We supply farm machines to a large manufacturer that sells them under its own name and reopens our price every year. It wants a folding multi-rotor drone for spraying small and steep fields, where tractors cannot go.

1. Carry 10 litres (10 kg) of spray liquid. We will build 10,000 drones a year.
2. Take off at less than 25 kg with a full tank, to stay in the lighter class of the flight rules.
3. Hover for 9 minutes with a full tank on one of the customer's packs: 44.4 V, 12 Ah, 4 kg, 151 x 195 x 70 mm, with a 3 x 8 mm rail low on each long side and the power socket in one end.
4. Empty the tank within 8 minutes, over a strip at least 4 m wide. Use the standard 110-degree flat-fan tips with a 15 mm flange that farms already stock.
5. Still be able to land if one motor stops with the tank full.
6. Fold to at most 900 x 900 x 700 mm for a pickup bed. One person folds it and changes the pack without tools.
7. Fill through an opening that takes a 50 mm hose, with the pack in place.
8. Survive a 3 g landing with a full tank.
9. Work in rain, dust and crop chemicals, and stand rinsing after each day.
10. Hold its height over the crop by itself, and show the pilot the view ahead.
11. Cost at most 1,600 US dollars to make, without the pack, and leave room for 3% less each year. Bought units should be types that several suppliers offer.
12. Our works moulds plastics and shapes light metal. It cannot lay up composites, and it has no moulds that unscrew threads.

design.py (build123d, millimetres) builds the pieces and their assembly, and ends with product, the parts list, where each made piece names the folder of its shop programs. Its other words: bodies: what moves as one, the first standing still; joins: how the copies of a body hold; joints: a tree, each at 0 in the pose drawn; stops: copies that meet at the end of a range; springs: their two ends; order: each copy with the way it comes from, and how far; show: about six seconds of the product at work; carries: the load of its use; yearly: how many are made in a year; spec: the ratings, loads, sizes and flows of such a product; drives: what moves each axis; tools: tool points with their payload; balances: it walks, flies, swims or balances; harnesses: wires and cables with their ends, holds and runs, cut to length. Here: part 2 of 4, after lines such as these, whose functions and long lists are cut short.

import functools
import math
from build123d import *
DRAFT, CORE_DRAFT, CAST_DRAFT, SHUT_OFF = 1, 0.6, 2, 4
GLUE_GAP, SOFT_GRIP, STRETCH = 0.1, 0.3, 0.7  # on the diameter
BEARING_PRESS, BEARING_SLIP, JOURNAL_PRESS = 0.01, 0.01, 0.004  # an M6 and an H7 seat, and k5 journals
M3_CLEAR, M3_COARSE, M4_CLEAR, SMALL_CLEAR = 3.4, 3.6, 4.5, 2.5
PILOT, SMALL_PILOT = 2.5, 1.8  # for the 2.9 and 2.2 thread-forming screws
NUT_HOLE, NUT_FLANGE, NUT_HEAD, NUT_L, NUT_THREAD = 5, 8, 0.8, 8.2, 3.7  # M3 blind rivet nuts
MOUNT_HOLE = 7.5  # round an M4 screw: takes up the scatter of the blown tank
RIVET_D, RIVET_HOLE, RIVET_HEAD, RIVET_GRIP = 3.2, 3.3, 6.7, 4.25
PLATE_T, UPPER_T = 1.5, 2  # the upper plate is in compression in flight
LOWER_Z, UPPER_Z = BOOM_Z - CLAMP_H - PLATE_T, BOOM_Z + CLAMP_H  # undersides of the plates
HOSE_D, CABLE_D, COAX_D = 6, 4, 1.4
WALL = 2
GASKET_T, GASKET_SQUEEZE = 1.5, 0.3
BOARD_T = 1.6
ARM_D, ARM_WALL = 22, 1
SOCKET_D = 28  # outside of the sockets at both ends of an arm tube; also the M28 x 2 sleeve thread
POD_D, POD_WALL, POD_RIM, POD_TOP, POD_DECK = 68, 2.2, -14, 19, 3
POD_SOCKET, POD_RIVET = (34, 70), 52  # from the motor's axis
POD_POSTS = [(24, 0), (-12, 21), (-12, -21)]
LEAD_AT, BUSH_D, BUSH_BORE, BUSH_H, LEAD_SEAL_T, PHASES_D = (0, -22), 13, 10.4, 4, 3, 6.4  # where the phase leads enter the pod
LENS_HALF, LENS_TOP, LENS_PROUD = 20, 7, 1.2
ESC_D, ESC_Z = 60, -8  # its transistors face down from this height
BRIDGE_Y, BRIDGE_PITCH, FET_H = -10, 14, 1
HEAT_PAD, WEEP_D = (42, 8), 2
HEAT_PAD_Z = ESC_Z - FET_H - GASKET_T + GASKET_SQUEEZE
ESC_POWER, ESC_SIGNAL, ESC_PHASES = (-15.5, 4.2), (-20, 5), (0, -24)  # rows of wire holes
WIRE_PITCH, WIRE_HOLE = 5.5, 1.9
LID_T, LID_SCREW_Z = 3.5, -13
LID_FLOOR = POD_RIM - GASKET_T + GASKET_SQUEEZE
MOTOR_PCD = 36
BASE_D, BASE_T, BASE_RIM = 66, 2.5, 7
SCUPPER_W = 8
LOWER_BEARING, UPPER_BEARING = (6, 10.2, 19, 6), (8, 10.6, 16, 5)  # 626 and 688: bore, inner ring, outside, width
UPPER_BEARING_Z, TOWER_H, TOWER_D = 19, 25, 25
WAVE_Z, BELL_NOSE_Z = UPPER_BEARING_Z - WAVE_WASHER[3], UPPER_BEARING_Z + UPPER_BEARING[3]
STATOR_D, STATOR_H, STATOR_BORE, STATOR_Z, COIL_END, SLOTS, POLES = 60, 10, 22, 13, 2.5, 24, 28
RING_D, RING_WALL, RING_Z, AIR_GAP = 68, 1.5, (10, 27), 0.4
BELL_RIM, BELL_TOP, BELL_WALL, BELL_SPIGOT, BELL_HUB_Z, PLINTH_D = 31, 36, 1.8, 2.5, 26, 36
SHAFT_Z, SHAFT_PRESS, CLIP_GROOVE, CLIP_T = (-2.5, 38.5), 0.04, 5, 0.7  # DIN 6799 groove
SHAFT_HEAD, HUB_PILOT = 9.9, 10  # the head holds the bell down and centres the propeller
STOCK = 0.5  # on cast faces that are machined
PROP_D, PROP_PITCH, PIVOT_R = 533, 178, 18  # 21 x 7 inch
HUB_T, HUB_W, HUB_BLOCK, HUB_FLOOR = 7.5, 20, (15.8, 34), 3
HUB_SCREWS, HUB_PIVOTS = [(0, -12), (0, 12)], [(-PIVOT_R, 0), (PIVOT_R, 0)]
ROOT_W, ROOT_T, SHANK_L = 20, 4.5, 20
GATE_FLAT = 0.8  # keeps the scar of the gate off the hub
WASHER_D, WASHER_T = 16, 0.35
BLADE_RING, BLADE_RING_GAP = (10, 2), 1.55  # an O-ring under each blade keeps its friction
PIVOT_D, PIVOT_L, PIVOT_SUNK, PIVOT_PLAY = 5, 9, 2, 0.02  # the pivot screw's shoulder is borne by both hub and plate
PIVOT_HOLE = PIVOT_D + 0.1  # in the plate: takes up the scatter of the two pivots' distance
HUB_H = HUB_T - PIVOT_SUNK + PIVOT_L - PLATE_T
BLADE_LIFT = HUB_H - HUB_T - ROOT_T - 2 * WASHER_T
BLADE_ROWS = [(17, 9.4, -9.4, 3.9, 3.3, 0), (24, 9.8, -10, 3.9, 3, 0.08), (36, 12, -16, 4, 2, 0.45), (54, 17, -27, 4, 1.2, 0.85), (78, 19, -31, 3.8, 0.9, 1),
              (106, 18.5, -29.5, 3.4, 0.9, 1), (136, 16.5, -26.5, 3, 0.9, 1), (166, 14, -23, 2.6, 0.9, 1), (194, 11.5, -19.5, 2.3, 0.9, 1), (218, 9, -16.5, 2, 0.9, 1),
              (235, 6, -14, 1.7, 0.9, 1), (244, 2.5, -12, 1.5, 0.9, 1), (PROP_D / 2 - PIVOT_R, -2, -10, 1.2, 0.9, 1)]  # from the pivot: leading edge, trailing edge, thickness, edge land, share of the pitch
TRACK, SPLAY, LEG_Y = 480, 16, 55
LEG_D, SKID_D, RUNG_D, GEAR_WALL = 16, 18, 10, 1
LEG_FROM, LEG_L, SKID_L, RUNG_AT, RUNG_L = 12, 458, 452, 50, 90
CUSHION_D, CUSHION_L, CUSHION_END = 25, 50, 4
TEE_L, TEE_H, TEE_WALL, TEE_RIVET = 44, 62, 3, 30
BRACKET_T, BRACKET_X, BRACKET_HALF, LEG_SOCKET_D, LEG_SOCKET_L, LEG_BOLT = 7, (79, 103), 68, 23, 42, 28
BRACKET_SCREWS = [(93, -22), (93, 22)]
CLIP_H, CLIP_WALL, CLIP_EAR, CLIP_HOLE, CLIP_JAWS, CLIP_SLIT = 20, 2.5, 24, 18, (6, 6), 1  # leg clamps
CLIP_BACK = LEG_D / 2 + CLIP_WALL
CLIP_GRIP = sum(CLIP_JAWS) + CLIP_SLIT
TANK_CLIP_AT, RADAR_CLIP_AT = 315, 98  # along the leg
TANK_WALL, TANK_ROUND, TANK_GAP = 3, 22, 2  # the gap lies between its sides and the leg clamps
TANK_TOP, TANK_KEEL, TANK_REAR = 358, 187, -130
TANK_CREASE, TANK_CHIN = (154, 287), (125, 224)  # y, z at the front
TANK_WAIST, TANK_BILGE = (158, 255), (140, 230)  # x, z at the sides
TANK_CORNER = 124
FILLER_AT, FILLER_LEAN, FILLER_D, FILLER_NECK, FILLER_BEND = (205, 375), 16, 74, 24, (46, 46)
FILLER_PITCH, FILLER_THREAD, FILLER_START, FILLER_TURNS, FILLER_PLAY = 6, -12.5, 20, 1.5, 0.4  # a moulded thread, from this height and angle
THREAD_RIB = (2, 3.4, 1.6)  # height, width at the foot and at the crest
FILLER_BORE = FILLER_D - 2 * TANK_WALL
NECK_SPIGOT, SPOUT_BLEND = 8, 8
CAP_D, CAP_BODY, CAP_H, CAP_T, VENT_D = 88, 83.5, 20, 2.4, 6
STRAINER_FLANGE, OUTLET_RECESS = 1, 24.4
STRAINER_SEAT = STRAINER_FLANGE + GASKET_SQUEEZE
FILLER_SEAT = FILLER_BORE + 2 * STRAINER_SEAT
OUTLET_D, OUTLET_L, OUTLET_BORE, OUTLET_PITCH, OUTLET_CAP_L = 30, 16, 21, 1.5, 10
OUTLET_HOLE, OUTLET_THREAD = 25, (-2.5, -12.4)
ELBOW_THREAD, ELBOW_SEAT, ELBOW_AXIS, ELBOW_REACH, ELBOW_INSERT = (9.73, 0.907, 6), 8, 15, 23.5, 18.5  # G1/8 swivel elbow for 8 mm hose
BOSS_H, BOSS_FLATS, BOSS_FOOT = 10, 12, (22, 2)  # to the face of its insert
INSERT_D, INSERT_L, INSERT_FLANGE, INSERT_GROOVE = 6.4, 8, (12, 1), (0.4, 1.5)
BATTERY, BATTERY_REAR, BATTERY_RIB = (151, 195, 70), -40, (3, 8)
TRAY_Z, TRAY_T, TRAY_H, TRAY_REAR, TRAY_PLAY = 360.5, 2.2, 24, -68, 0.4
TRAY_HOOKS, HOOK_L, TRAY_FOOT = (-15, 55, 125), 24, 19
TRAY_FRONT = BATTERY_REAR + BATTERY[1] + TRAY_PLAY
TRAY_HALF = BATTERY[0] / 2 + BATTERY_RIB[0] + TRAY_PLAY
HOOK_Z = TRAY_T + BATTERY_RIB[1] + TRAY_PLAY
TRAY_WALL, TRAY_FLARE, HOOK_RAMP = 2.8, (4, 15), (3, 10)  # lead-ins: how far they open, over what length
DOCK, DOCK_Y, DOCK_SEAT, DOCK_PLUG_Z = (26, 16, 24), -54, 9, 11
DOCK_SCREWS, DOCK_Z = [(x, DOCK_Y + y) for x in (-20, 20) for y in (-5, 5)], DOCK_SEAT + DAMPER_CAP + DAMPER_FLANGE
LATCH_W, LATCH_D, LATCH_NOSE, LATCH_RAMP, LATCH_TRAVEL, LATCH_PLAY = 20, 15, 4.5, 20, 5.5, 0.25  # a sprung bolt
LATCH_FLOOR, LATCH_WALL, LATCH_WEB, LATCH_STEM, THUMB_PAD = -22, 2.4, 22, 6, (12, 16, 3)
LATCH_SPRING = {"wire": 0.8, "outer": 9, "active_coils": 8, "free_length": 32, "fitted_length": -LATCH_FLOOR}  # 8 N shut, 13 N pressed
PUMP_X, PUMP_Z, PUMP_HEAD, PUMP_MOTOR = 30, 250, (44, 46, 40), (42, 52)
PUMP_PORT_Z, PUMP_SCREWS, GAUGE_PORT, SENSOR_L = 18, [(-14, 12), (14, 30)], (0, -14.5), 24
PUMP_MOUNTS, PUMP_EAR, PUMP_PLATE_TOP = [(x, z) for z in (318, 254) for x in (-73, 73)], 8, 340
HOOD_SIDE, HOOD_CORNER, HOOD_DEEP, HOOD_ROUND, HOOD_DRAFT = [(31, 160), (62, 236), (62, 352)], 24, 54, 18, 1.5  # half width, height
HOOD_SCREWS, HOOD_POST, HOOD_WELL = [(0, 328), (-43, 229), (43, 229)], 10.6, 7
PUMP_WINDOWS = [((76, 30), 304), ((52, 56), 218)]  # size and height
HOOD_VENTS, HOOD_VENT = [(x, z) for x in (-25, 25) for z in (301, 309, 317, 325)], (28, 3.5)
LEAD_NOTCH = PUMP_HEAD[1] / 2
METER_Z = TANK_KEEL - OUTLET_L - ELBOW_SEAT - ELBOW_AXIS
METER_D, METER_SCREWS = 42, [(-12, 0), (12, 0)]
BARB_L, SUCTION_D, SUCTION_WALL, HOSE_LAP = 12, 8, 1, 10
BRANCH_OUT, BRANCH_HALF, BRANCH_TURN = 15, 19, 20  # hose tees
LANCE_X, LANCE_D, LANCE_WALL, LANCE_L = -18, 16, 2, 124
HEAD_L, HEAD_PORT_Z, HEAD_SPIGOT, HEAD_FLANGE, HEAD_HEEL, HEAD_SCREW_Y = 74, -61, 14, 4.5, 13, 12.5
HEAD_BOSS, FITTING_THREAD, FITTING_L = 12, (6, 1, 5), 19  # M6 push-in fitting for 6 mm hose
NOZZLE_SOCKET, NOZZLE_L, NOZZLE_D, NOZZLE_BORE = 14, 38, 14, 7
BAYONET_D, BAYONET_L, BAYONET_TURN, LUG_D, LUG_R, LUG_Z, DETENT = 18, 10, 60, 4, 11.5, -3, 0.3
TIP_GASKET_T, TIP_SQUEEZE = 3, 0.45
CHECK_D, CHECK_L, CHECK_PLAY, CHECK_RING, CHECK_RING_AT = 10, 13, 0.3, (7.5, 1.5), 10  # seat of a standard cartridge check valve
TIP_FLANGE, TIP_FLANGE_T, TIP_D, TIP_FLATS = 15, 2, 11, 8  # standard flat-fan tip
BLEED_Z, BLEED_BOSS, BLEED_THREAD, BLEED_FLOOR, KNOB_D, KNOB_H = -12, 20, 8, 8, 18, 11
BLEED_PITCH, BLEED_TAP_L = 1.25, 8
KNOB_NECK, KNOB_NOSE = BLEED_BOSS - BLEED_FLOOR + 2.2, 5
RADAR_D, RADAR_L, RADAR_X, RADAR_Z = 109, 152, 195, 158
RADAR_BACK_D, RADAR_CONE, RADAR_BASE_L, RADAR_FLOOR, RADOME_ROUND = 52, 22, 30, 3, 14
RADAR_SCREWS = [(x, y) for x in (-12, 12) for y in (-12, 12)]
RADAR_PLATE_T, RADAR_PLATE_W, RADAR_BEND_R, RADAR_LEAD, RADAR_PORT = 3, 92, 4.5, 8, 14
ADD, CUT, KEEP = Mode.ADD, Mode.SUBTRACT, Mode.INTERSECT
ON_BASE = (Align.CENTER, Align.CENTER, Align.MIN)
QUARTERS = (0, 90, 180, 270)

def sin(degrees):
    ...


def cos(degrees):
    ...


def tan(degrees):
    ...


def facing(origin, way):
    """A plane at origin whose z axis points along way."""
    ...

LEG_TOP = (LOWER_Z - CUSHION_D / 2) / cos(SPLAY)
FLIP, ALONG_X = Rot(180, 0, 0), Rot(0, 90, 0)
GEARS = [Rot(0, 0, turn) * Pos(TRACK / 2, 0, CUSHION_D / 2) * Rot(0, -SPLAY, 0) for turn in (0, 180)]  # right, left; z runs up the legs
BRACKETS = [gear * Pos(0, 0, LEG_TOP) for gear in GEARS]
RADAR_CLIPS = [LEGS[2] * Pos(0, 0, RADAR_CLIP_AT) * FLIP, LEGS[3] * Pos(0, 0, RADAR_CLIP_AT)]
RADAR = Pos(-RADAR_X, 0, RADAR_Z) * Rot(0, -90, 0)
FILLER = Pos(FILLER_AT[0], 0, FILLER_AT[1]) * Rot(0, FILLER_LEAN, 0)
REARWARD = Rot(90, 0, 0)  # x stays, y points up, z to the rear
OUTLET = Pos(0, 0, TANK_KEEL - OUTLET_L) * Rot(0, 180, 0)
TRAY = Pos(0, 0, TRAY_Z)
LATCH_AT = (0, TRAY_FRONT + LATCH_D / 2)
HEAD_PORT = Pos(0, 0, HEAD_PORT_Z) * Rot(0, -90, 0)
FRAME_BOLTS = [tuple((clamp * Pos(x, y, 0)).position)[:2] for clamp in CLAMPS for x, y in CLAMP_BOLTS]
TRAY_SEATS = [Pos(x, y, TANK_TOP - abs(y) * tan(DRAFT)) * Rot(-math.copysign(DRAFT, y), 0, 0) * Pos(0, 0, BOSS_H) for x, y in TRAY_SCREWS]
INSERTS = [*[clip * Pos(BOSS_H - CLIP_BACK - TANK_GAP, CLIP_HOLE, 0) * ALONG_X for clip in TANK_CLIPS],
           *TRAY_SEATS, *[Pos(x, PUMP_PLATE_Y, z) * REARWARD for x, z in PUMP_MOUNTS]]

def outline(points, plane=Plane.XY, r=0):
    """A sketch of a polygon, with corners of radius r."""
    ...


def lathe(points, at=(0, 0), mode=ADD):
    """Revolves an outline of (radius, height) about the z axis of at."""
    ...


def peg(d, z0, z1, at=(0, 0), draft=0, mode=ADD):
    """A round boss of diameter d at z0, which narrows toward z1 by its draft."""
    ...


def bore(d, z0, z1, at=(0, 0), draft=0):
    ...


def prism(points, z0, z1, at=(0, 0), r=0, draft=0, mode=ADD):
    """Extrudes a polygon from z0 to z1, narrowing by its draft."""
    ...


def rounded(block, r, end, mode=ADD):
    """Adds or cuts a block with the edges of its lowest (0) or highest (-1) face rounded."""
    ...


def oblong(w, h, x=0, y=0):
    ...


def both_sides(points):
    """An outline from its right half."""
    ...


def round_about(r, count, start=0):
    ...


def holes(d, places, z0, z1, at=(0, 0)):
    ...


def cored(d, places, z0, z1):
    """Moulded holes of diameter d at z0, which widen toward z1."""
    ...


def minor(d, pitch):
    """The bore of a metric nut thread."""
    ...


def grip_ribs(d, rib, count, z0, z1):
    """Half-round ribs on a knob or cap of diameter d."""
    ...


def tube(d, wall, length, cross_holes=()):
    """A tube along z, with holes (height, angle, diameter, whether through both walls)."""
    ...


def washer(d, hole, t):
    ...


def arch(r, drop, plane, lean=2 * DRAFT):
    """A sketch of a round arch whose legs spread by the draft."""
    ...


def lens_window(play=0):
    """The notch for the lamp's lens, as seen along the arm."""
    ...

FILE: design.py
def make_motor_seat():
    """Its deck is closed: the phase leads come in through a seal, above the level at which the motor drains."""
    r, ceiling, inward = POD_D / 2, POD_TOP - POD_DECK, Rot(0, -90, 0)
    (floor, mouth), board, cup = POD_SOCKET, ESC_Z + BOARD_T, LOWER_BEARING[2] - 3
    with BuildPart() as seat:
        lathe([(0, POD_RIM), (r + POD_RIM * tan(DRAFT), POD_RIM), (r, 0), (r - POD_TOP * tan(DRAFT), POD_TOP), (0, POD_TOP)])
        chamfer(seat.edges().sort_by(Axis.Z)[-1], 0.4)
        lathe([(0, r - 8), (SOCKET_D / 2 - 0.6, r - 8), (SOCKET_D / 2, floor + 6), (SOCKET_D / 2, mouth - 8), (SOCKET_D / 2 + 1, mouth - 6), (SOCKET_D / 2 + 1, mouth), (0, mouth)], inward)
        bore(POD_D - 2 * POD_WALL, POD_RIM, ceiling, draft=DRAFT)
        bore(ARM_D + GLUE_GAP, floor, mouth, inward, -CORE_DRAFT)
        bore(ARM_D - 3, floor, r - 10, inward, DRAFT)
        prism(lens_window(), r - 12, r + 1, Plane.YZ, mode=CUT)
        for at in POD_POSTS:
            peg(6.4, board, ceiling, at, -DRAFT)
        cored(PILOT - 0.2, POD_POSTS, board + 8, board)
        cored(3.4, POD_POSTS, board + 10, POD_TOP)
        peg(cup + 4, ceiling, ceiling - 1.6, draft=DRAFT)  # a cup under the shaft's end
        bore(cup, POD_TOP, ceiling, draft=DRAFT)
        holes(M3_CLEAR, MOTOR_SCREWS, ceiling, POD_TOP)
        peg(BUSH_D, POD_TOP, POD_TOP + BUSH_H, LEAD_AT, DRAFT)
        cored(BUSH_BORE, [LEAD_AT], POD_TOP + BUSH_H, ceiling)
        bore(RIVET_HOLE, -SOCKET_D, 0, (-POD_RIVET, 0))
    return seat.part


LID_LIP = POD_D / 2 - POD_WALL - 0.2
LANCE_SCREWS = [(LANCE_X, -HEAD_SCREW_Y), (LANCE_X, HEAD_SCREW_Y)]


def make_seat_lid():
    """The speed controller's heat sink, in the rotor's wash. Its three posts press the board against the seat."""
    r, under = POD_D / 2 + POD_RIM * tan(DRAFT), POD_RIM - LID_T
    with BuildPart() as lid:
        lathe([(0, under), (r - 1.2, under), (r - 0.04, under + 0.5), (r, LID_FLOOR), (LID_LIP, LID_FLOOR), (LID_LIP - 0.2, POD_RIM + 2), (LID_LIP - 1.3, POD_RIM + 2), (LID_LIP - 1.5, LID_FLOOR), (0, LID_FLOOR)])
        prism(oblong(HEAT_PAD[0] + 1, HEAT_PAD[1] + 1, y=-BRIDGE_Y), HEAT_PAD_Z, LID_FLOOR, r=2, draft=-CAST_DRAFT)
        for at in LANCE_SCREWS:
            peg(6.6, HEAT_PAD_Z, LID_FLOOR, at, -CAST_DRAFT)
        for at in POD_POSTS:
            peg(6.6, ESC_Z, LID_FLOOR, at, -14)
            bore(6.2, LID_SCREW_Z, under, at, -CAST_DRAFT)
            bore(M3_CLEAR, ESC_Z, LID_SCREW_Z, at, -CAST_DRAFT)
        for x in range(-11, 20, 5):
            prism(oblong(3.2, HEAT_PAD[1] - 2, x - 0.5, -BRIDGE_Y), under, HEAT_PAD_Z - 2, r=1.2, draft=3, mode=CUT)  # leaves fins under the transistors
        for at in LANCE_SCREWS:
            bore(PILOT + 0.2, under, under + 6, at, 1.5)
        bore(WEEP_D, LID_FLOOR, under, draft=-3)
    return lid.part


def make_lid_gasket():
    return washer(POD_D + 2 * POD_RIM * tan(DRAFT), 2 * LID_LIP, GASKET_T)


def make_thermal_pad():
    with BuildPart() as pad:
        prism(oblong(*HEAT_PAD), 0, GASKET_T, r=1.5)
    return pad.part


def make_lead_seal():
    return washer(BUSH_BORE + STRETCH, PHASES_D, LEAD_SEAL_T)


def make_lamp_lens():
    inner, outer = POD_D / 2 - POD_WALL, POD_D / 2 + LENS_PROUD
    with BuildPart() as lens:
        lathe([(inner, POD_RIM), (outer, POD_RIM), (outer - 0.4, LENS_TOP - 2), (outer - 1.2, LENS_TOP), (inner + 0.3, LENS_TOP)], Rot(0, 0, 180))
        prism(lens_window(GLUE_GAP / 2), 0, POD_D, Plane.YZ, mode=KEEP)
    return lens.part


def make_speed_controller():
    with BuildPart() as board:
        peg(ESC_D, 0, BOARD_T)
        holes(3.2, POD_POSTS, 0, BOARD_T)
        holes(WIRE_HOLE, [(0, -WIRE_PITCH / 2), (0, WIRE_PITCH / 2)], 0, BOARD_T, ESC_POWER)
        holes(WIRE_HOLE, [(k * WIRE_PITCH, 0) for k in (-1, 0, 1)], 0, BOARD_T, ESC_PHASES)
    return board.part


LOWER_SEAT_R, UPPER_SEAT_R = (LOWER_BEARING[2] - BEARING_PRESS) / 2, (UPPER_BEARING[2] + BEARING_SLIP) / 2
BASE_CORE_R, BASE_LAND_R = 8.3, 6.2  # as cast, between the seats
LOWER_SEAT = [(LOWER_SEAT_R + 0.3, 0), (LOWER_SEAT_R, 0.3), (LOWER_SEAT_R, LOWER_BEARING[3])]
UPPER_SEAT = [(UPPER_SEAT_R + 0.3, TOWER_H), (UPPER_SEAT_R, TOWER_H - 0.3), (UPPER_SEAT_R, WAVE_Z)]
STATOR_SEAT_R = STATOR_BORE / 2 - 0.02
MOTOR_SCREWS = round_about(MOTOR_PCD / 2, 4, 45)


def make_motor_base(machined=True):
    """The lower bearing is pressed up against its shoulder; the upper one comes with the shaft, and slides onto a wave washer."""
    r, tower = BASE_D / 2, TOWER_D / 2
    with BuildPart() as base:
        lathe([(LOWER_SEAT_R - STOCK, -STOCK), (r, -STOCK), (r - 0.3, BASE_RIM), (r - 1.9, BASE_RIM), (r - 2.3, BASE_T + 0.8), (r - 3.1, BASE_T), (tower + 1.3, BASE_T), (tower + 0.5, BASE_T + 0.8),
               (tower, STATOR_Z + STOCK), (STATOR_SEAT_R + 0.8, STATOR_Z + STOCK), (STATOR_SEAT_R + 0.3, TOWER_H + STOCK), (UPPER_SEAT_R - STOCK, TOWER_H + STOCK), (UPPER_SEAT_R - 0.8, WAVE_Z + STOCK),
               (BASE_LAND_R, WAVE_Z + STOCK), (BASE_LAND_R + 0.2, WAVE_Z - 2), (BASE_CORE_R - 0.4, WAVE_Z - 3), (BASE_CORE_R, LOWER_BEARING[3] - STOCK), (LOWER_SEAT_R - 0.8, LOWER_BEARING[3] - STOCK)])
        for at in MOTOR_SCREWS:
            peg(7.2, BASE_T, BASE_RIM, at, 3)
        for turn in QUARTERS:
            prism(oblong(10, SCUPPER_W, r), BASE_T, BASE_RIM, Rot(0, 0, turn), draft=-10, mode=CUT)  # water runs out here
        bore(BUSH_D + 0.6, -STOCK, BASE_T, LEAD_AT, -4)
        if machined:
            lathe([(0, -1), (r + 1, -1), (r + 1, 0), *LOWER_SEAT, (0, LOWER_BEARING[3])], mode=CUT)
            lathe([(0, TOWER_H + 1), (r, TOWER_H + 1), (r, STATOR_Z), (STATOR_SEAT_R, STATOR_Z), (STATOR_SEAT_R, TOWER_H - 0.5), (STATOR_SEAT_R - 0.5, TOWER_H), *UPPER_SEAT, (0, WAVE_Z)], mode=CUT)
            holes(3, MOTOR_SCREWS, 0, BASE_RIM)
    return base.part


SPIGOT_R = RING_D / 2 - RING_WALL - 0.02
BELL_INSIDE = [(SPIGOT_R - 1.5, RING_Z[1] - BELL_SPIGOT), (SPIGOT_R - 1.9, BELL_RIM - 0.5), (PLINTH_D / 2 - 1, BELL_TOP - 1 - BELL_WALL)]


def make_rotor_bell(machined=True):
    """Its ribs are the vanes of a fan that draws outside air over the varnished windings."""
    r, shoulder, plinth = RING_D / 2, RING_Z[1], PLINTH_D / 2
    edge, eaves = shoulder - BELL_SPIGOT, BELL_TOP - 1
    with BuildPart() as bell:
        lathe([(0, BELL_TOP), (plinth - 0.5, BELL_TOP), (plinth, eaves), (r - 1.2, BELL_RIM + 1), (r - 0.2, BELL_RIM), (r, shoulder - STOCK), (SPIGOT_R + STOCK, shoulder - STOCK), (SPIGOT_R + 0.3, edge),
               *BELL_INSIDE, (7.4, eaves - BELL_WALL), (7, BELL_HUB_Z), (UPPER_BEARING[1] / 2, BELL_HUB_Z), (UPPER_BEARING[1] / 2 - 0.2, BELL_NOSE_Z), (0, BELL_NOSE_Z)])
        with BuildPart(mode=Mode.PRIVATE) as vanes:
            for turn in (30, 90, 150):
                prism(oblong(RING_D, 2.2), eaves, shoulder + 1, Rot(0, 0, turn), draft=3)
            lathe([(0, shoulder), (SPIGOT_R - 1, shoulder), (SPIGOT_R - 1, BELL_RIM), (plinth - 1, eaves - 1), (0, eaves - 1)], mode=KEEP)
        add(vanes.part)
        for at in HUB_SCREWS:
            peg(7, eaves - 1, shoulder + 0.5, at, 3)
        for at in round_about(24.5, 12, 15):
            bore(7.4, BELL_TOP, shoulder + 2, at, 4)
        bore(UPPER_BEARING[0] - 1, BELL_NOSE_Z, BELL_TOP, draft=CAST_DRAFT)
        if machined:
            lathe([(SPIGOT_R - 0.3, edge), (r + 1, edge), (r + 1, shoulder), (SPIGOT_R, shoulder), (SPIGOT_R, edge + 0.3)], mode=CUT)
            bore(UPPER_BEARING[0], BELL_NOSE_Z, BELL_TOP)
            holes(3, HUB_SCREWS, shoulder, BELL_TOP)
    return bell.part


SHAFT_SEATS = (LOWER_BEARING[0] + JOURNAL_PRESS, UPPER_BEARING[0] - 0.1, UPPER_BEARING[0] + JOURNAL_PRESS, UPPER_BEARING[0] + SHAFT_PRESS, SHAFT_HEAD)


def shaft_outline(stock=0):
    """(radius, height) from the top down; stock is left on the seats for grinding."""
    (small, waist, large, press, head), (bottom, top) = (d / 2 + stock for d in SHAFT_SEATS), SHAFT_Z
    return [(head - 0.5, top), (head, top - 0.5), (head, BELL_TOP), (press, BELL_TOP), (press, BELL_HUB_Z), (large, BELL_HUB_Z - 0.5), (large, UPPER_BEARING_Z), (waist, UPPER_BEARING_Z - 0.5),
            (waist, LOWER_BEARING[3] + 0.3), (waist - 0.3, LOWER_BEARING[3]), (small, LOWER_BEARING[3]), (small, bottom + 0.4), (small - 0.4, bottom)]


def make_motor_shaft():
    with BuildPart() as shaft:
        lathe([(0, SHAFT_Z[1]), *shaft_outline(), (0, SHAFT_Z[0])])
        lathe(oblong(2, CLIP_T + 0.05, CLIP_GROOVE / 2 + 1, -(CLIP_T + 0.05) / 2), mode=CUT)
    return shaft.part


def make_stator():
    r = STATOR_D / 2
    with BuildPart() as stator:
        with BuildSketch():
            Circle(r)
            Circle(r - 1.2, mode=CUT)
            with PolarLocations(r, SLOTS, 180 / SLOTS):
                Rectangle(5, 1.8, mode=CUT)
            with PolarLocations(r - 7, SLOTS):
                Rectangle(13, 2.6)
            Circle(r - 11.5)
            Circle(STATOR_BORE / 2, mode=CUT)
        extrude(amount=STATOR_H)
        bore(STATOR_BORE + 1, 0, 0.6, draft=45)
        with PolarLocations(r - 6, SLOTS):
            with Locations((0, 0, STATOR_H / 2)):
                Box(8.6, 4.6, STATOR_H + 2 * COIL_END)  # coils
    return stator.part


def make_magnet_ring():
    inner = RING_D / 2 - RING_WALL
    with BuildPart() as ring:
        lathe([(inner, RING_Z[0]), (RING_D / 2, RING_Z[0]), (RING_D / 2, RING_Z[1]), (inner + 0.4, RING_Z[1]), (inner, RING_Z[1] - 0.4)])
        with BuildSketch(Plane.XY.offset(STATOR_Z - 0.5)):
            with PolarLocations(STATOR_D / 2 + AIR_GAP, POLES, 180 / POLES):
                Rectangle(2.4, 5.4, align=(Align.MIN, Align.CENTER))
        extrude(amount=STATOR_H + 1)
    return ring.part


# Propellers

def make_propeller_hub(machined=True):
    """The block in the middle stops the folding blades."""
    ring, floor = BLADE_RING[0] / 2, HUB_T + BLADE_LIFT - BLADE_RING_GAP
    with BuildPart() as hub:
        prism(oblong(2 * PIVOT_R + HUB_W, HUB_W), 0, HUB_T, r=HUB_W / 2 - 1, draft=CAST_DRAFT)
        prism(oblong(HUB_BLOCK[0] + 2 * HUB_T * tan(CAST_DRAFT), HUB_BLOCK[1]), 0, HUB_H, r=3, draft=CAST_DRAFT)
        prism(oblong(11.6, 15), HUB_H, HUB_FLOOR, r=3, draft=3, mode=CUT)
        for at in HUB_SCREWS:
            bore(M3_CLEAR, 0, HUB_H, at, -CAST_DRAFT)
        bore(HUB_PILOT - 1, HUB_FLOOR, 0, draft=3)
        for at in HUB_PIVOTS:
            lathe([(ring - 0.3, HUB_T), (ring - 0.1, floor), (ring + 2.4, floor), (ring + 2.6, HUB_T)], at, CUT)
        if machined:
            bore(HUB_PILOT, 0, HUB_FLOOR)
            holes(4, HUB_PIVOTS, 0, HUB_T)
            holes(PIVOT_D, HUB_PIVOTS, HUB_T - PIVOT_SUNK, HUB_T)
    return hub.part


def make_hub_plate(stock=0):
    with BuildPart() as plate:
        with BuildSketch() as cross:
            SlotOverall(2 * PIVOT_R + HUB_W, HUB_W)
            Rectangle(*HUB_BLOCK)
            fillet(cross.vertices().filter_by_position(Axis.X, -HUB_W / 2, HUB_W / 2), 3)
        extrude(amount=PLATE_T)
        holes(PIVOT_HOLE - stock, HUB_PIVOTS, 0, PLATE_T)
        holes(M3_CLEAR, HUB_SCREWS, 0, PLATE_T)
    return plate.part


def blade_section(hand, x, lead, trail, thick, land, share):
    """A cambered aerofoil across the blade, set to the pitch at its radius."""
    slope = share * PROP_PITCH / (2 * math.pi * (x + PIVOT_R))
    faces = []
    for side in (1, -1):
        points = []
        for along, fullness in ((0, 0), (0.1, 0.68), (0.3, 1), (0.55, 0.84), (0.8, 0.42), (1, 0)):
            y = lead + (trail - lead) * along
            camber = 0.14 * share * (lead - trail) * along * (1 - along)
            points.append(Vector(x, hand * y, y * slope + camber + side * (land + (thick - land) * fullness) / 2))
        faces.append(Edge.make_spline(points, parameters=[0, 0.1, 0.3, 0.55, 0.8, 1]))
    return Wire([*faces, *[Edge.make_line(faces[0] @ end, faces[1] @ end) for end in (0, 1)]])


@functools.cache
def aerofoil(hand):
    return Solid.make_loft([blade_section(hand, *row) for row in BLADE_ROWS])


def blade(hand):
    with BuildPart() as part:
        with BuildSketch():
            Circle(ROOT_W / 2)
            Rectangle(SHANK_L, ROOT_W, align=(Align.MIN, Align.CENTER))
            Circle((PIVOT_D + 0.2) / 2, mode=CUT)
        extrude(amount=ROOT_T / 2, both=True)
        split(bisect_by=Plane.YZ.offset(GATE_FLAT - ROOT_W / 2))
        add(aerofoil(hand))
    return part.part


def make_propeller_blade_cw():
    return blade(-1)


def make_propeller_blade_ccw():
    return blade(1)


def make_friction_washer():
    return washer(WASHER_D, PIVOT_D + 0.2, WASHER_T)


# Landing gear

LEG_HOLES = [(TEE_RIVET - LEG_FROM, 0, RIVET_HOLE, False), (LEG_TOP - LEG_BOLT - LEG_FROM, 0, 4.1, True)]


def make_leg():
    return tube(LEG_D, GEAR_WALL, LEG_L, LEG_HOLES)


def make_skid():
    return tube(SKID_D, GEAR_WALL, SKID_L)


def make_rung():
    return tube(RUNG_D, GEAR_WALL, RUNG_L)


def make_skid_tee():
    half, r, rung = TEE_L / 2, (SKID_D + GLUE_GAP) / 2, Pos(0, 0, RUNG_AT) * REARWARD
    mouth, outside = r + half * tan(CORE_DRAFT), SKID_D / 2 + TEE_WALL
    with BuildPart() as tee:
        lathe([(0, -half), (outside - 1, -half), (outside, 4 - half), (outside, half - 4), (outside - 1, half), (0, half)], REARWARD)
        peg(LEG_D + 2 * TEE_WALL, 0, TEE_H, Rot(0, 0, 90))
        peg(RUNG_D + 4.6, 0, half, rung)
        fillet(tee.edges().filter_by(GeomType.BSPLINE), TEE_WALL / 2)
        lathe([(0, -half), (mouth, -half), (r, 0), (mouth, half), (0, half)], REARWARD, CUT)
        bore(LEG_D + GLUE_GAP, LEG_FROM, TEE_H, draft=-CORE_DRAFT)
        bore(RUNG_D + GLUE_GAP, LEG_Y - RUNG_L / 2, half, rung, -CORE_DRAFT)
        bore(RIVET_HOLE, 0, LEG_D, Pos(0, 0, TEE_RIVET) * ALONG_X)
    return tee.part


def make_skid_cushion():
    with BuildPart() as cushion:
        peg(CUSHION_D, CUSHION_END - CUSHION_L, CUSHION_END)
        fillet(cushion.edges().sort_by(Axis.Z)[-1], 4)
        bore(SKID_D - STRETCH, CUSHION_END - CUSHION_L, 0)
    return cushion.part


BRACKET_TOP = BRACKETS[0].inverse() * Pos(0, 0, LOWER_Z)  # the lower plate's underside, as the bracket sees it
BRACKET_BOLTS = [(x, y) for x, y in FRAME_BOLTS if x > BRACKET_X[0]]
LEG_END = LEG_FROM + LEG_L - LEG_TOP


def make_leg_bracket(machined=True):
    """Its z axis runs along the legs."""
    inner, outer = ((BRACKET_TOP * Pos(x, 0, 0)).position.X for x in BRACKET_X)
    with BuildPart() as bracket:
        prism(oblong(outer - inner, 2 * BRACKET_HALF, (inner + outer) / 2), 10, -10, r=5, draft=CAST_DRAFT)
        split(bisect_by=Plane(BRACKET_TOP).offset(-BRACKET_T))
        prism(oblong(3.6, 2 * LEG_Y, outer - 2.2), 5, -16, draft=CAST_DRAFT)
        for y in (-LEG_Y, LEG_Y):
            peg(LEG_SOCKET_D + 2 * (LEG_BOLT + 5) * tan(DRAFT), 5, -LEG_SOCKET_L, (0, y), DRAFT)
            bore(LEG_D - 0.6, -LEG_SOCKET_L, LEG_END + 3, (0, y), CAST_DRAFT)
        split(bisect_by=Plane(BRACKET_TOP), keep=Keep.BOTTOM)
        if machined:
            for y in (-LEG_Y, LEG_Y):
                bore(LEG_D + 0.1, -LEG_SOCKET_L, LEG_END, (0, y))
                bore(4.1, -LEG_D, LEG_D, Pos(0, y, -LEG_BOLT) * ALONG_X)
            holes(3, BRACKET_BOLTS, -BRACKET_T, 0, BRACKET_TOP)
            holes(4, BRACKET_SCREWS, -BRACKET_T, 0, BRACKET_TOP)
    return bracket.part


def leg_clamp_section():
    with BuildSketch(Plane.XY.offset(-CLIP_H / 2), mode=Mode.PRIVATE) as section:
        Circle(CLIP_BACK)
        with Locations((-CLIP_BACK, 0)):
            Rectangle(CLIP_GRIP, CLIP_EAR, align=Align.MIN)
        fillet(section.vertices().filter_by_position(Axis.Y, 1, CLIP_EAR), 1)
        Circle(LEG_D / 2, mode=CUT)
    return section.sketch


def make_leg_clamp():
    """A slit collar: one screw draws it shut and fixes it to what it carries."""
    with BuildPart() as clamp:
        extrude(leg_clamp_section(), CLIP_H)
        prism(oblong(CLIP_SLIT, CLIP_EAR, CLIP_JAWS[0] + CLIP_SLIT / 2 - CLIP_BACK, CLIP_EAR / 2 + 1), -CLIP_H / 2, CLIP_H / 2, mode=CUT)
        bore(M4_CLEAR, -CLIP_BACK, CLIP_GRIP - CLIP_BACK, Pos(0, CLIP_HOLE, 0) * ALONG_X)
    return clamp.part


# Tank and battery tray

def tank_facets():
    """The planes that bound the tank; all lean away from the parting at y = 0."""
    facets = [facing((0, *TANK_CREASE), (0, 1, tan(10))), facing((0, *TANK_CREASE), (0, 1, -tan(25))), facing((0, *TANK_CHIN), (0, tan(20), -1)), facing((0, TANK_REAR, 0), (0, -1, 0))]
    facets += [Plane(insert).offset(-BOSS_H) for insert in INSERTS[:4]]
    for side in (1, -1):
        facets += [facing((0, 0, TANK_TOP), (0, side * tan(DRAFT), 1)), facing((0, 0, TANK_KEEL), (0, side * tan(DRAFT), -1)),
                   facing((side * TANK_CORNER, *TANK_CREASE), (side, 1, tan(14))), facing((side * TANK_CORNER, TANK_REAR, TANK_CREASE[1]), (side, -1, tan(10)))]
        for lean in (tan(DRAFT), -tan(DRAFT)):
            facets += [facing((side * TANK_WAIST[0], 0, TANK_WAIST[1]), (side, lean, -tan(30))), facing((side * TANK_BILGE[0], 0, TANK_BILGE[1]), (side * tan(20), lean, -1))]
    return facets


@functools.cache
def tank_body(depth, past=0):
    """The tank's outer shape, this far under its surface; the spout runs on past its mouth."""
    mouth = Plane(FILLER * Rot(0, 0, 90)).offset(past)
    with BuildPart() as body:
        Box(400, 400, 400, align=ON_BASE)
        for facet in tank_facets():
            split(bisect_by=facet.offset(-TANK_ROUND), keep=Keep.BOTTOM)
        offset(amount=TANK_ROUND - depth, kind=Kind.ARC)
        with BuildLine(Plane.XZ) as spout:
            neck = PolarLine((mouth.origin.X, mouth.origin.Z), FILLER_NECK + past, -90 - FILLER_LEAN)
            bend = JernArc(neck @ 1, neck % 1, FILLER_BEND[0], -FILLER_BEND[1])
            PolarLine(bend @ 1, 85, direction=bend % 1)
        with BuildSketch(mouth):
            Circle(FILLER_D / 2 - depth)
        sweep(path=spout.line)
        crease = [edge for edge in body.edges(Select.LAST) if edge.geom_type in (GeomType.ELLIPSE, GeomType.BSPLINE)]
        fillet(crease, SPOUT_BLEND + depth)
    return body.part


def filler_thread(first, last, play=0):
    """The rounded rib of the filler's thread, or with play its groove, in half turns from the first turn to the last."""
    (high, foot, crest), r = THREAD_RIB, FILLER_D / 2
    sunk, tip = foot / 2 + 0.5 * (foot - crest) / 2 / high + play / 2, crest / 2 + play / 2 - play * (foot - crest) / 2 / high
    section = outline([(r - 0.5, -sunk), (r + high + play, -tip), (r + high + play, tip), (r - 0.5, sunk)], Plane.XZ).face()
    if not play:
        section = section.fillet_2d(crest / 2, section.vertices().group_by(Axis.X)[-1])
    half_turn = Solid.sweep(section, Edge.make_helix(FILLER_PITCH, FILLER_PITCH / 2, r), is_frenet=True)
    return [Pos(0, 0, FILLER_THREAD + k * FILLER_PITCH / 2) * Rot(0, 0, 180 * k + FILLER_START) * half_turn for k in range(round(2 * first), round(2 * last))]


def tank_outside():
    with BuildPart() as shape:
        add(tank_body(0))
        for rib in filler_thread(0, FILLER_TURNS):
            add(FILLER * rib)
    return shape.part


def make_tank():
    """Blown in one piece with its filler spout and the coarse thread on it."""
    with BuildPart() as tank:
        add(tank_outside())
        add(tank_body(TANK_WALL, 1), mode=CUT)
        bore(FILLER_SEAT + 2, 1, -2 * STRAINER_SEAT, FILLER, 45)  # a countersink, in which the strainer hangs
        bore(OUTLET_HOLE, -OUTLET_L - 2 * TANK_WALL, 0, OUTLET)
    return tank.part


def make_tank_boss():
    """Moulded round its insert, and spin-welded onto the closed wall of the tank by its hexagon. Its origin lies in the insert's face."""
    (foot, thick), top = BOSS_FOOT, -INSERT_FLANGE[1]
    with BuildPart() as boss:
        peg(foot, -BOSS_H, thick - BOSS_H, draft=3)
        prism(round_about(BOSS_FLATS / 2 / cos(30), 6), thick - BOSS_H, top, draft=DRAFT)
        fillet(boss.edges().filter_by(GeomType.LINE).filter_by_position(Axis.Z, thick + 1 - BOSS_H, top - 1), 1.5)
        fillet(boss.faces().filter_by(Plane.XY).sort_by(Axis.Z)[1].inner_wires()[0].edges(), 1)
        lathe([(0, 0), *insert_outline(), (0, -INSERT_L)], mode=CUT)
    return boss.part


def insert_outline():
    """(radius, height) from the flange down; the groove takes the pull, and the knurl the torque."""
    r, (flange, thick), (deep, wide) = INSERT_D / 2, INSERT_FLANGE, INSERT_GROOVE
    upper, lower = ((side * wide - INSERT_L - thick) / 2 for side in (1, -1))
    return [(flange / 2, 0), (flange / 2, -thick), (r, -thick), (r, upper), (r - deep, upper), (r - deep, lower), (r, lower), (r, -INSERT_L)]


def make_outlet_neck():
    """Its strainer lies sunk inside the sealing lip. Spin-welded to the tank by the four lugs of its flange."""
    r, spigot, start = OUTLET_D / 2, OUTLET_HOLE / 2, OUTLET_THREAD[0]
    lip, seat, end = minor(OUTLET_D, OUTLET_PITCH) / 2 - 0.3, -OUTLET_L, -OUTLET_L - NECK_SPIGOT
    with BuildPart() as neck:
        lathe([(0, 0), (lip - 0.1, 0), (lip, start), (r, start - OUTLET_PITCH / 2), (r, seat + 2), (r + 4, seat + 2), (r + 4, seat), (spigot, seat), (spigot - 0.1, end + 0.5), (spigot - 0.5, end), (0, end)])
        for turn in (45, 135):
            prism(oblong(OUTLET_D + 14, 6), seat, seat + 2, Rot(0, 0, turn), r=1, draft=DRAFT)
        bore(OUTLET_BORE, 0, end, draft=CORE_DRAFT)
        bore(OUTLET_RECESS, 0, -STRAINER_SEAT)
    return neck.part


CAP_SEAT = GASKET_T - GASKET_SQUEEZE  # a cap's ceiling, above the mouth of its neck


def make_filler_cap(threaded=True):
    top, r = CAP_SEAT + CAP_T, FILLER_D / 2 + FILLER_PLAY
    rim, lead_in = top - CAP_H, THREAD_RIB[0] + 0.3
    with BuildPart() as cap:
        peg(CAP_BODY, rim, top, draft=DRAFT)
        fillet(cap.edges().sort_by(Axis.Z)[-1], 2)
        rib = prism(oblong(CAP_D - CAP_BODY + 2, 3), rim, top - 3, draft=DRAFT, mode=Mode.PRIVATE)
        with PolarLocations(CAP_BODY / 2 - 1, 16):
            add(rib)
        bore(2 * r, CAP_SEAT, rim, draft=-CORE_DRAFT)
        bore(2 * (r + lead_in), rim, rim + lead_in, draft=45)  # the thread runs out blunt in this cone
        for groove in filler_thread(-1, FILLER_TURNS + 0.5, FILLER_PLAY) if threaded else ():
            add(groove, mode=CUT)
        bore(VENT_D, CAP_SEAT, top)
    return cap.part


def make_filler_gasket():
    return washer(FILLER_D + 2 * FILLER_PLAY + STRETCH, FILLER_BORE - 4, GASKET_T)


OUTLET_CAP_R = minor(OUTLET_D, OUTLET_PITCH) / 2
OUTLET_CAP_THREAD = OUTLET_THREAD[0] + 2  # more than a turn to spare when the gasket is squeezed


def barb(d, root, tip, at):
    """A hose tail along the z axis of at."""
    r = d / 2
    lathe([(0, root), (r, root), (r, tip - 5.3), (r + 0.4, tip - 5), (r - 0.2, tip), (0, tip)], at)

def make_outlet_cap():
    """The elbow in its G1/8 port swivels, so the cap turns with the hose on."""
    with BuildPart() as cap:
        peg(OUTLET_D + 5.6, -OUTLET_CAP_L, CAP_SEAT + 2.8, draft=DRAFT)
        chamfer(cap.edges().sort_by(Axis.Z)[-1], 1)
        grip_ribs(OUTLET_D + 5, 3, 12, -OUTLET_CAP_L, CAP_SEAT + 1)
        peg(16, CAP_SEAT, ELBOW_SEAT, draft=DRAFT)
        bore(2 * OUTLET_CAP_R, -OUTLET_CAP_L, CAP_SEAT)
        bore(OUTLET_D, -OUTLET_CAP_L, OUTLET_CAP_THREAD)
        bore(ELBOW_THREAD[0], CAP_SEAT, ELBOW_SEAT)
    return cap.part


def make_outlet_gasket():
    return washer(2 * OUTLET_CAP_R, OUTLET_BORE - 2, GASKET_T)


def hook_cores():
    """The room under each hook, down through the window in the floor by which it is moulded."""
    (rise, run), half = HOOK_RAMP, HOOK_L / 2
    high = HOOK_Z + rise
    lean, inner, outer = high * tan(SHUT_OFF), TRAY_HALF - BATTERY_RIB[0] - 1, TRAY_HALF + 0.4
    section = [(-half - 0.6 - lean, 0), (half + 0.6 + lean, 0), (half + 0.6, high), (half, high), (half - run, HOOK_Z), (-half - 0.6, HOOK_Z)]
    with BuildPart() as core:
        prism(section, 0, 2 * TRAY_HALF, Plane.YZ)
        prism([(inner - lean, 0), (outer, 0), (outer - high * tan(CORE_DRAFT), high), (inner, high)], -HOOK_L, HOOK_L, Plane.XZ, mode=KEEP)
    return [Pos(0, y) * side for side in (core.part, core.part.mirror(Plane.YZ)) for y in TRAY_HOOKS]


def latch_pocket(grow):
    return oblong(LATCH_W + 2 * (LATCH_PLAY + grow), LATCH_D + 2 * (LATCH_PLAY + grow), *LATCH_AT)


def thumb_slot():
    return prism(oblong(THUMB_PAD[0] + 1, LATCH_D, y=TRAY_FRONT + LATCH_D), -THUMB_PAD[2] - LATCH_TRAVEL - 0.5, TRAY_T, draft=-SHUT_OFF, mode=Mode.PRIVATE)


def tray_plan(half, rear, past=0):
    """The walls spread at the front, to lead the battery in."""
    spread, length = TRAY_FLARE
    return both_sides([(half, rear), (half, TRAY_FRONT - length), (half + spread * (1 + past / length), TRAY_FRONT + past)])


def make_battery_tray():
    """Its four hollow feet stand on the tank's bosses."""
    feet = [TRAY.inverse() * seat for seat in TRAY_SEATS]
    lean, (rise, run) = (TRAY_H - TRAY_T) * tan(DRAFT), HOOK_RAMP

    def on_wall(edge):
        return all(abs(abs((edge @ t).X) + (edge @ t).Z * tan(DRAFT) - TRAY_HALF - TRAY_WALL) < 0.01 for t in (0, 0.5, 1))

    with BuildPart() as web:
        prism(oblong(3 * LATCH_WEB, LATCH_WALL + 0.4, y=TRAY_FRONT - LATCH_WALL), 0, -LATCH_WEB, draft=DRAFT)
        peg(2 * LATCH_WEB, 0, -TRAY_FRONT, Pos(0, 0, 1) * REARWARD, mode=KEEP)
    with BuildPart() as tray:
        prism(tray_plan(TRAY_HALF + TRAY_WALL, TRAY_REAR), 0, TRAY_H, r=1.2, draft=DRAFT)
        for foot in feet:
            rounded(prism(oblong(TRAY_FOOT + 2 * TRAY_T + 5, TRAY_FOOT + 2 * TRAY_T, math.copysign(2.5, -foot.position.X)), TRAY_WALL, -BOSS_H, foot, r=4.5, draft=-3, mode=Mode.PRIVATE), 3.3, -1)
        split(bisect_by=Plane.XY)
        roots = tray.edges().filter_by_position(Axis.Z, 0.1, BOSS_H + TRAY_T - 1).filter_by(on_wall)
        fillet(roots, TRAY_T / 2)
        rounded(prism(tray_plan(TRAY_HALF + lean, TRAY_REAR + TRAY_WALL, 5), TRAY_H, TRAY_T, r=2, draft=DRAFT, mode=Mode.PRIVATE), TRAY_T / 2, 0, CUT)
        prism([(TRAY_FRONT - 16, TRAY_H), (TRAY_FRONT + 1, TRAY_H), (TRAY_FRONT + 1, 8)], -2 * TRAY_HALF, 2 * TRAY_HALF, Plane.YZ, mode=CUT)
        for side in (-1, 1):
            prism(oblong(50, 2.4, side * (TRAY_HALF - 24), BATTERY_REAR - 1.2), TRAY_T, 14, draft=DRAFT)  # the battery's stop
            for y in TRAY_HOOKS:
                under = [(y - HOOK_L / 2, HOOK_Z), (y + HOOK_L / 2 - run, HOOK_Z), (y + HOOK_L / 2, HOOK_Z + rise)]
                prism([*under, *[(y, z + 2.4) for y, z in reversed(under)]], side * (TRAY_HALF - BATTERY_RIB[0]), side * (TRAY_HALF + 1), Plane.YZ)
            for y in range(-15, 140, 28):
                prism(oblong(52, 14, side * 36, y), TRAY_T, 0, r=5, draft=DRAFT, mode=CUT)
        add(hook_cores(), mode=CUT)
        for foot in feet:
            rounded(prism(oblong(TRAY_FOOT, TRAY_FOOT), 0, -BOSS_H, foot, r=2.3, draft=-3, mode=Mode.PRIVATE), TRAY_T / 2, -1, CUT)
            bore(MOUNT_HOLE, 0, 2 * BOSS_H, (foot.position.X, foot.position.Y))
        for at in DOCK_SCREWS:
            peg(6.6, TRAY_T, DOCK_SEAT, at, DRAFT)
        holes(PILOT, DOCK_SCREWS, 1.2, DOCK_SEAT)
        add(web.part)
        for end in (TRAY_T, LATCH_FLOOR - LATCH_WALL):
            prism(latch_pocket(LATCH_WALL + 0.3), 0, end, r=4, draft=CORE_DRAFT)
        prism(latch_pocket(0), LATCH_FLOOR, TRAY_T, r=1.5, draft=-CORE_DRAFT, mode=CUT)
        add(thumb_slot(), mode=CUT)
        bore(LATCH_STEM + 0.8, LATCH_FLOOR - LATCH_WALL, LATCH_FLOOR, LATCH_AT)
        holes(2.5, [(-6.5, 0), (6.5, 0)], LATCH_FLOOR - LATCH_WALL, LATCH_FLOOR, LATCH_AT)  # drains
    return tray.part


def make_battery_latch():
    """The battery rides over its ramp, and it springs up in front of it. A washer under its stem is the upper stop."""
    top, skirt, (width, length, thick) = TRAY_T + LATCH_NOSE, LATCH_FLOOR + LATCH_TRAVEL, THUMB_PAD
    with BuildPart() as latch:
        for end in (top, skirt):
            prism(oblong(LATCH_W, LATCH_D), 0, end, r=1.5, draft=CORE_DRAFT)
        split(bisect_by=facing((0, 1.2 - LATCH_D / 2, top), (0, tan(LATCH_RAMP), 1)), keep=Keep.BOTTOM)
        for x in (-6, 0, 6):
            prism(oblong(3.6, LATCH_D, x, 2.5), TRAY_T, top, draft=-DRAFT, mode=CUT)
        prism(oblong(width, length + 2, y=(LATCH_D + length) / 2 - 1), 0, -thick, r=1.8, draft=DRAFT)
        for y in (6, 10, 14):
            prism(oblong(width - 3, 1.2, y=LATCH_D / 2 + y), 0, 0.6, draft=10)
        prism(oblong(LATCH_W - 2 * WALL, LATCH_D - 2 * WALL), skirt, 0, r=1, draft=CORE_DRAFT, mode=CUT)
        peg(LATCH_STEM, LATCH_FLOOR - LATCH_WALL, 0, draft=-CORE_DRAFT)
        cored(PILOT - 0.3, [(0, 0)], -13, LATCH_FLOOR - LATCH_WALL)
        cored(3, [(0, 0)], -11, TRAY_T)
    return latch.part


def make_latch_spring():
    return tube(LATCH_SPRING["outer"], LATCH_SPRING["wire"], LATCH_SPRING["fitted_length"])


# Spray system

PUMP_BOLTS = [(side * PUMP_X + x, PUMP_Z + z) for side in (-1, 1) for x, z in PUMP_SCREWS] + [(x, METER_Z + z) for x, z in METER_SCREWS]


def make_pump_plate():
    """Has the hood's outline, with four ears and a tongue for the meter."""
    with BuildPart() as plate:
        prism(both_sides([(x, min(z, PUMP_PLATE_TOP)) for x, z in HOOD_SIDE]), 0, PLATE_T, r=HOOD_CORNER)
        prism(oblong(METER_D, METER_D, y=METER_Z + 10), 0, PLATE_T, r=8)
        for x, z in PUMP_MOUNTS[1::2]:
            prism(oblong(2 * (x + PUMP_EAR), 2 * PUMP_EAR, y=z), 0, PLATE_T, r=PUMP_EAR - 1)
        prism(oblong(SUCTION_D + 3, 30, y=METER_Z - 9.5), 0, PLATE_T, r=5, mode=CUT)  # the meter slides up onto its hoses
        for size, z in PUMP_WINDOWS:
            prism(oblong(*size, y=z), 0, PLATE_T, r=8, mode=CUT)
        holes(MOUNT_HOLE, PUMP_MOUNTS, 0, PLATE_T)
        holes(M3_CLEAR, PUMP_BOLTS, 0, PLATE_T)
        holes(NUT_HOLE, HOOD_SCREWS, 0, PLATE_T)
    return plate.part


def hood_skin(depth):
    """The hood's smooth body, this far under its surface."""
    with BuildPart() as skin:
        with BuildSketch():
            add(outline(both_sides(HOOD_SIDE), r=HOOD_CORNER))
            if depth:
                offset(amount=-depth)
        extrude(amount=HOOD_DEEP - depth, taper=HOOD_DRAFT)
        fillet(skin.edges().group_by(Axis.Z)[-1], HOOD_ROUND - depth)
    return skin.part


def hood_notches():
    """Openings in the hood's rim, for the leads of both pumps."""
    top = Plane.XZ.offset(-HOOD_SIDE[-1][1] - WALL)
    notches = [extrude(arch(CABLE_D, LEAD_NOTCH + 1, top.shift_origin(top.origin + Vector(side * PUMP_X, 0, LEAD_NOTCH)), SHUT_OFF), 3 * WALL, mode=Mode.PRIVATE) for side in (-1, 1)]
    return [split(notch, facing(top.origin - Vector(0, 0.5), (0, 1, tan(SHUT_OFF))), Keep.BOTTOM, Mode.PRIVATE) for notch in notches]


def hood_windows():
    """Openings from the rear: for the meter, for both hose tees, and the vents behind the motors."""
    sill, private = HOOD_DEEP - HOOD_ROUND, {"draft": -SHUT_OFF, "mode": Mode.PRIVATE}
    return [peg(METER_D + 1, 0, HOOD_DEEP, (0, METER_Z), **private),
            *[prism(oblong(2 * BRANCH_HALF + 1, 16), sill, HOOD_DEEP, Pos(side * PUMP_X, PUMP_Z + PUMP_PORT_Z) * Rot(0, 0, BRANCH_TURN), r=3, **private) for side in (-1, 1)],
            *[prism(oblong(*HOOD_VENT, *at), HOOD_DEEP - WALL, HOOD_DEEP, r=1.5, **private) for at in HOOD_VENTS]]


def make_pump_hood():
    """One shell over both pumps, their sensors and their suction hoses, down to the meter. The heads of three rivet nuts locate it."""
    with BuildPart() as posts:
        for at in HOOD_SCREWS:
            peg(HOOD_POST, 0, HOOD_DEEP, at, -DRAFT)
        add(hood_skin(WALL / 2), mode=KEEP)
    with BuildPart() as hood:
        add(hood_skin(0))
        add(hood_skin(WALL), mode=CUT)
        add(hood_notches() + hood_windows(), mode=CUT)
        add(posts.part)
        fillet(hood.edges(Select.NEW), WALL / 2)
        for at in HOOD_SCREWS:
            bore(HOOD_WELL, NUT_HEAD + WALL, HOOD_DEEP, at, -DRAFT)
            bore(NUT_FLANGE + 0.6, NUT_HEAD, 0, at, -10)
        holes(M3_COARSE, HOOD_SCREWS, 0, NUT_HEAD + WALL)
    return hood.part


def make_lance_head(port=FITTING_THREAD[0]):
    r, spigot = LANCE_D / 2, LANCE_D / 2 - LANCE_WALL - GLUE_GAP / 2
    half, end = HEAD_SCREW_Y + 4.5, -HEAD_L - HEAD_SPIGOT
    with BuildPart() as head:
        prism(both_sides([(4.5, -half), (HEAD_HEEL, 0), (4.5, half)]), -2 * HEAD_FLANGE, 0, r=3.5)
        for side in (-1, 1):
            split(bisect_by=facing((0, side * (HEAD_SCREW_Y - 2.5), -HEAD_FLANGE), (0, -side * tan(CORE_DRAFT), 1)))
        lathe([(0, 0), (r, 0), (r, 0.2 - HEAD_L), (spigot, -HEAD_L), (spigot, end + 0.5), (spigot - 0.5, end), (0, end)])
        peg(14, 0, HEAD_BOSS, HEAD_PORT)
        bore(11.4, 0, HEAD_PORT_Z + 8, draft=CORE_DRAFT)
        bore(8.6, end, HEAD_PORT_Z + 5, draft=CORE_DRAFT)
        bore(port, HEAD_BOSS, 0, HEAD_PORT)
        holes(M3_CLEAR, [(0, -HEAD_SCREW_Y), (0, HEAD_SCREW_Y)], -2 * HEAD_FLANGE, 0)
    return head.part


def make_lance_tube():
    return tube(LANCE_D, LANCE_WALL, LANCE_L)


def make_nozzle_body():
    r, socket, spigot, outward = NOZZLE_D / 2, LANCE_D / 2 + 2, BAYONET_D / 2, Pos(0, 0, BLEED_Z) * ALONG_X
    shoulder = BAYONET_L - NOZZLE_L
    with BuildPart() as body:
        lathe([(0, NOZZLE_SOCKET), (socket, NOZZLE_SOCKET), (socket, -1), (r, -4), (r, shoulder + 2), (spigot, shoulder), (spigot, -NOZZLE_L), (0, -NOZZLE_L)], Rot(0, 0, 180))
        peg(LUG_D, -LUG_R, LUG_R, Pos(0, 0, -NOZZLE_L - LUG_Z) * REARWARD)
        peg(13, 0, BLEED_BOSS, outward)
        bore(LANCE_D + GLUE_GAP, 0, NOZZLE_SOCKET, draft=-CORE_DRAFT)
        lathe([(0, 0), (NOZZLE_BORE / 2, 0), (NOZZLE_BORE / 2 + 0.3, CHECK_L - NOZZLE_L), (CHECK_D / 2, CHECK_L - NOZZLE_L), (CHECK_D / 2 + CHECK_L * tan(CORE_DRAFT), -NOZZLE_L), (0, -NOZZLE_L)], mode=CUT)
        bore(BLEED_THREAD, BLEED_BOSS - BLEED_TAP_L, BLEED_BOSS, outward)
        bore(BLEED_THREAD - BLEED_PITCH, BLEED_FLOOR, BLEED_BOSS, outward)
        bore(2, 0, BLEED_FLOOR, outward)  # the knob's cone shuts this port
        bore(1.5, 0, NOZZLE_D, Pos(BLEED_FLOOR + 1.2, 0, BLEED_Z) * REARWARD)  # trapped air leaves here
    return body.part


def make_bleed_knob():
    """Its origin lies on the floor of the tapped hole."""
    under = KNOB_NECK
    with BuildPart() as knob:
        lathe([(0, -0.5), (0.5, -0.5), (3, 2), (3.1, KNOB_NOSE), (BLEED_THREAD / 2, KNOB_NOSE + 0.6), (BLEED_THREAD / 2, under), (0, under)])
        peg(KNOB_D - 2, under, under + KNOB_H, draft=DRAFT)
        grip_ribs(KNOB_D - 3, 3, 10, under, under + KNOB_H - 1)
        bore(KNOB_D - 6.5, under + KNOB_H, under + 2.4, draft=DRAFT)
        bore(3.6, under + 3, 4, draft=DRAFT)
    return knob.part


TIP_SEAT = TIP_GASKET_T - TIP_SQUEEZE + TIP_FLANGE_T  # the cap's ledge, beyond the body's end
CAP_SHUT = Rot(0, 0, 90 - BAYONET_TURN / 2)


def bayonet_slots(reach=BAYONET_D):
    """Each lug enters at the rim, climbs a ramp, and drops behind a detent."""
    end, ledge, roof = LUG_R * sin(BAYONET_TURN / 2) + LUG_D / 2 * cos(BAYONET_TURN / 2) + 0.1, LUG_Z - LUG_D / 2, LUG_Z + LUG_D / 2 + 2 * DETENT
    slot = [(-end - 0.4, -BAYONET_L), (-2.4, -BAYONET_L), (-2.4, ledge - TIP_SQUEEZE - 0.2), (2.8, ledge + DETENT), (4, ledge), (end, ledge), (end, roof), (-end - 0.4, roof)]
    return [prism(slot, 4, reach, Rot(0, 0, turn) * Plane.YZ.location, mode=Mode.PRIVATE) for turn in (0, 180)]


def make_nozzle_cap():
    """It shuts at one angle only, and its slot holds the tip's flats, so the fan lies across the flight path."""
    with BuildPart() as key:
        peg(TIP_D + 0.2, TIP_SEAT, TIP_SEAT + 2)
        prism(oblong(TIP_FLANGE, TIP_FLATS + 0.2), TIP_SEAT, TIP_SEAT + 2, CAP_SHUT.inverse(), mode=KEEP)
    with BuildPart() as cap:
        peg(2 * LUG_R + 0.6, -BAYONET_L, TIP_SEAT + 2, draft=DRAFT)
        chamfer(cap.edges().sort_by(Axis.Z)[-1], 1)
        grip_ribs(2 * LUG_R, 3, 10, -BAYONET_L, TIP_SEAT)
        bore(BAYONET_D + 0.2, TIP_SEAT, -BAYONET_L, draft=-CORE_DRAFT)
        lathe([(TIP_FLANGE / 2 + 0.2, TIP_SEAT), (TIP_FLANGE / 2 + 0.4, 1), (BAYONET_D / 2 + 1, 1), (BAYONET_D / 2 + 1, TIP_SEAT)])  # centres tip and gasket
        add([key.part, *bayonet_slots()], mode=CUT)
    return cap.part


def make_tip_gasket():
    return washer(TIP_FLANGE, 8, TIP_GASKET_T)


# Radar

RADOME_LAP = 6


def make_radar_base():
    r, back, spigot = RADAR_D / 2, RADAR_BACK_D / 2, RADAR_D / 2 - WALL - GLUE_GAP
    with BuildPart() as base:
        lathe([(RADAR_PORT / 2, 0), (back, 0), (r - 0.3, RADAR_CONE), (r, RADAR_BASE_L), (spigot, RADAR_BASE_L), (spigot - 0.2, RADAR_BASE_L + RADOME_LAP), (spigot - 1.6, RADAR_BASE_L + RADOME_LAP),
               (spigot - 2.2, RADAR_CONE - 1), (back + 0.5, RADAR_FLOOR), (RADAR_PORT / 2 + 0.2, RADAR_FLOOR)])
        for at in RADAR_SCREWS:
            bore(M3_CLEAR, 0, RADAR_FLOOR, at, -3)
    return base.part


def make_radome():
    length = RADAR_L - RADAR_BASE_L
    with BuildPart() as dome:
        peg(RADAR_D, 0, length, draft=DRAFT)
        fillet(dome.edges().sort_by(Axis.Z)[-1], RADOME_ROUND)
        offset(amount=-WALL, openings=dome.faces().sort_by(Axis.Z)[0])
    return dome.part


RADAR_FOOT = (GEARS[1] * Pos(-CLIP_BACK, 0, RADAR_CLIP_AT)).position  # between the two clamp screws, on the plate's outer face
RADAR_KNEE = RADAR_FOOT.Z - (RADAR_X + RADAR_FOOT.X) / tan(SPLAY)  # height of the plate's bend
RADAR_PLATE_TOP, RADAR_PLATE_TOE = 24, 9  # beyond the radar's axis and beyond the clamp screws


def make_radar_plate():
    t, toe = RADAR_PLATE_T, Vector(RADAR_FOOT.X, RADAR_FOOT.Z) - Vector(sin(SPLAY), cos(SPLAY)) * RADAR_PLATE_TOE
    top = RADAR_Z + RADAR_PLATE_TOP
    with BuildPart() as plate:
        with BuildSketch(Plane.XZ) as side:
            Polygon((-RADAR_X, top), (-RADAR_X, RADAR_KNEE), (toe.X, toe.Y), (toe.X + t * cos(SPLAY), toe.Y - t * sin(SPLAY)), (t - RADAR_X, RADAR_KNEE - t * tan(SPLAY / 2)), (t - RADAR_X, top), align=None)
            fillet(side.vertices().sort_by_distance((-RADAR_X, RADAR_KNEE, 0))[0], RADAR_BEND_R)
            fillet(side.vertices().sort_by_distance((t - RADAR_X, RADAR_KNEE, 0))[0], RADAR_BEND_R + t)
        extrude(amount=RADAR_PLATE_W / 2, both=True)
        fillet([edge for edge in plate.edges() if abs(edge.length - t) < 0.001], 4)
        holes(M3_CLEAR, RADAR_SCREWS, -t, 0, RADAR)
        bore(RADAR_LEAD, -t, 0, RADAR)
        for clip in RADAR_CLIPS:
            bore(M4_CLEAR, -t - 1, 1, clip * Pos(-CLIP_BACK, CLIP_HOLE, 0) * ALONG_X)
    return plate.part
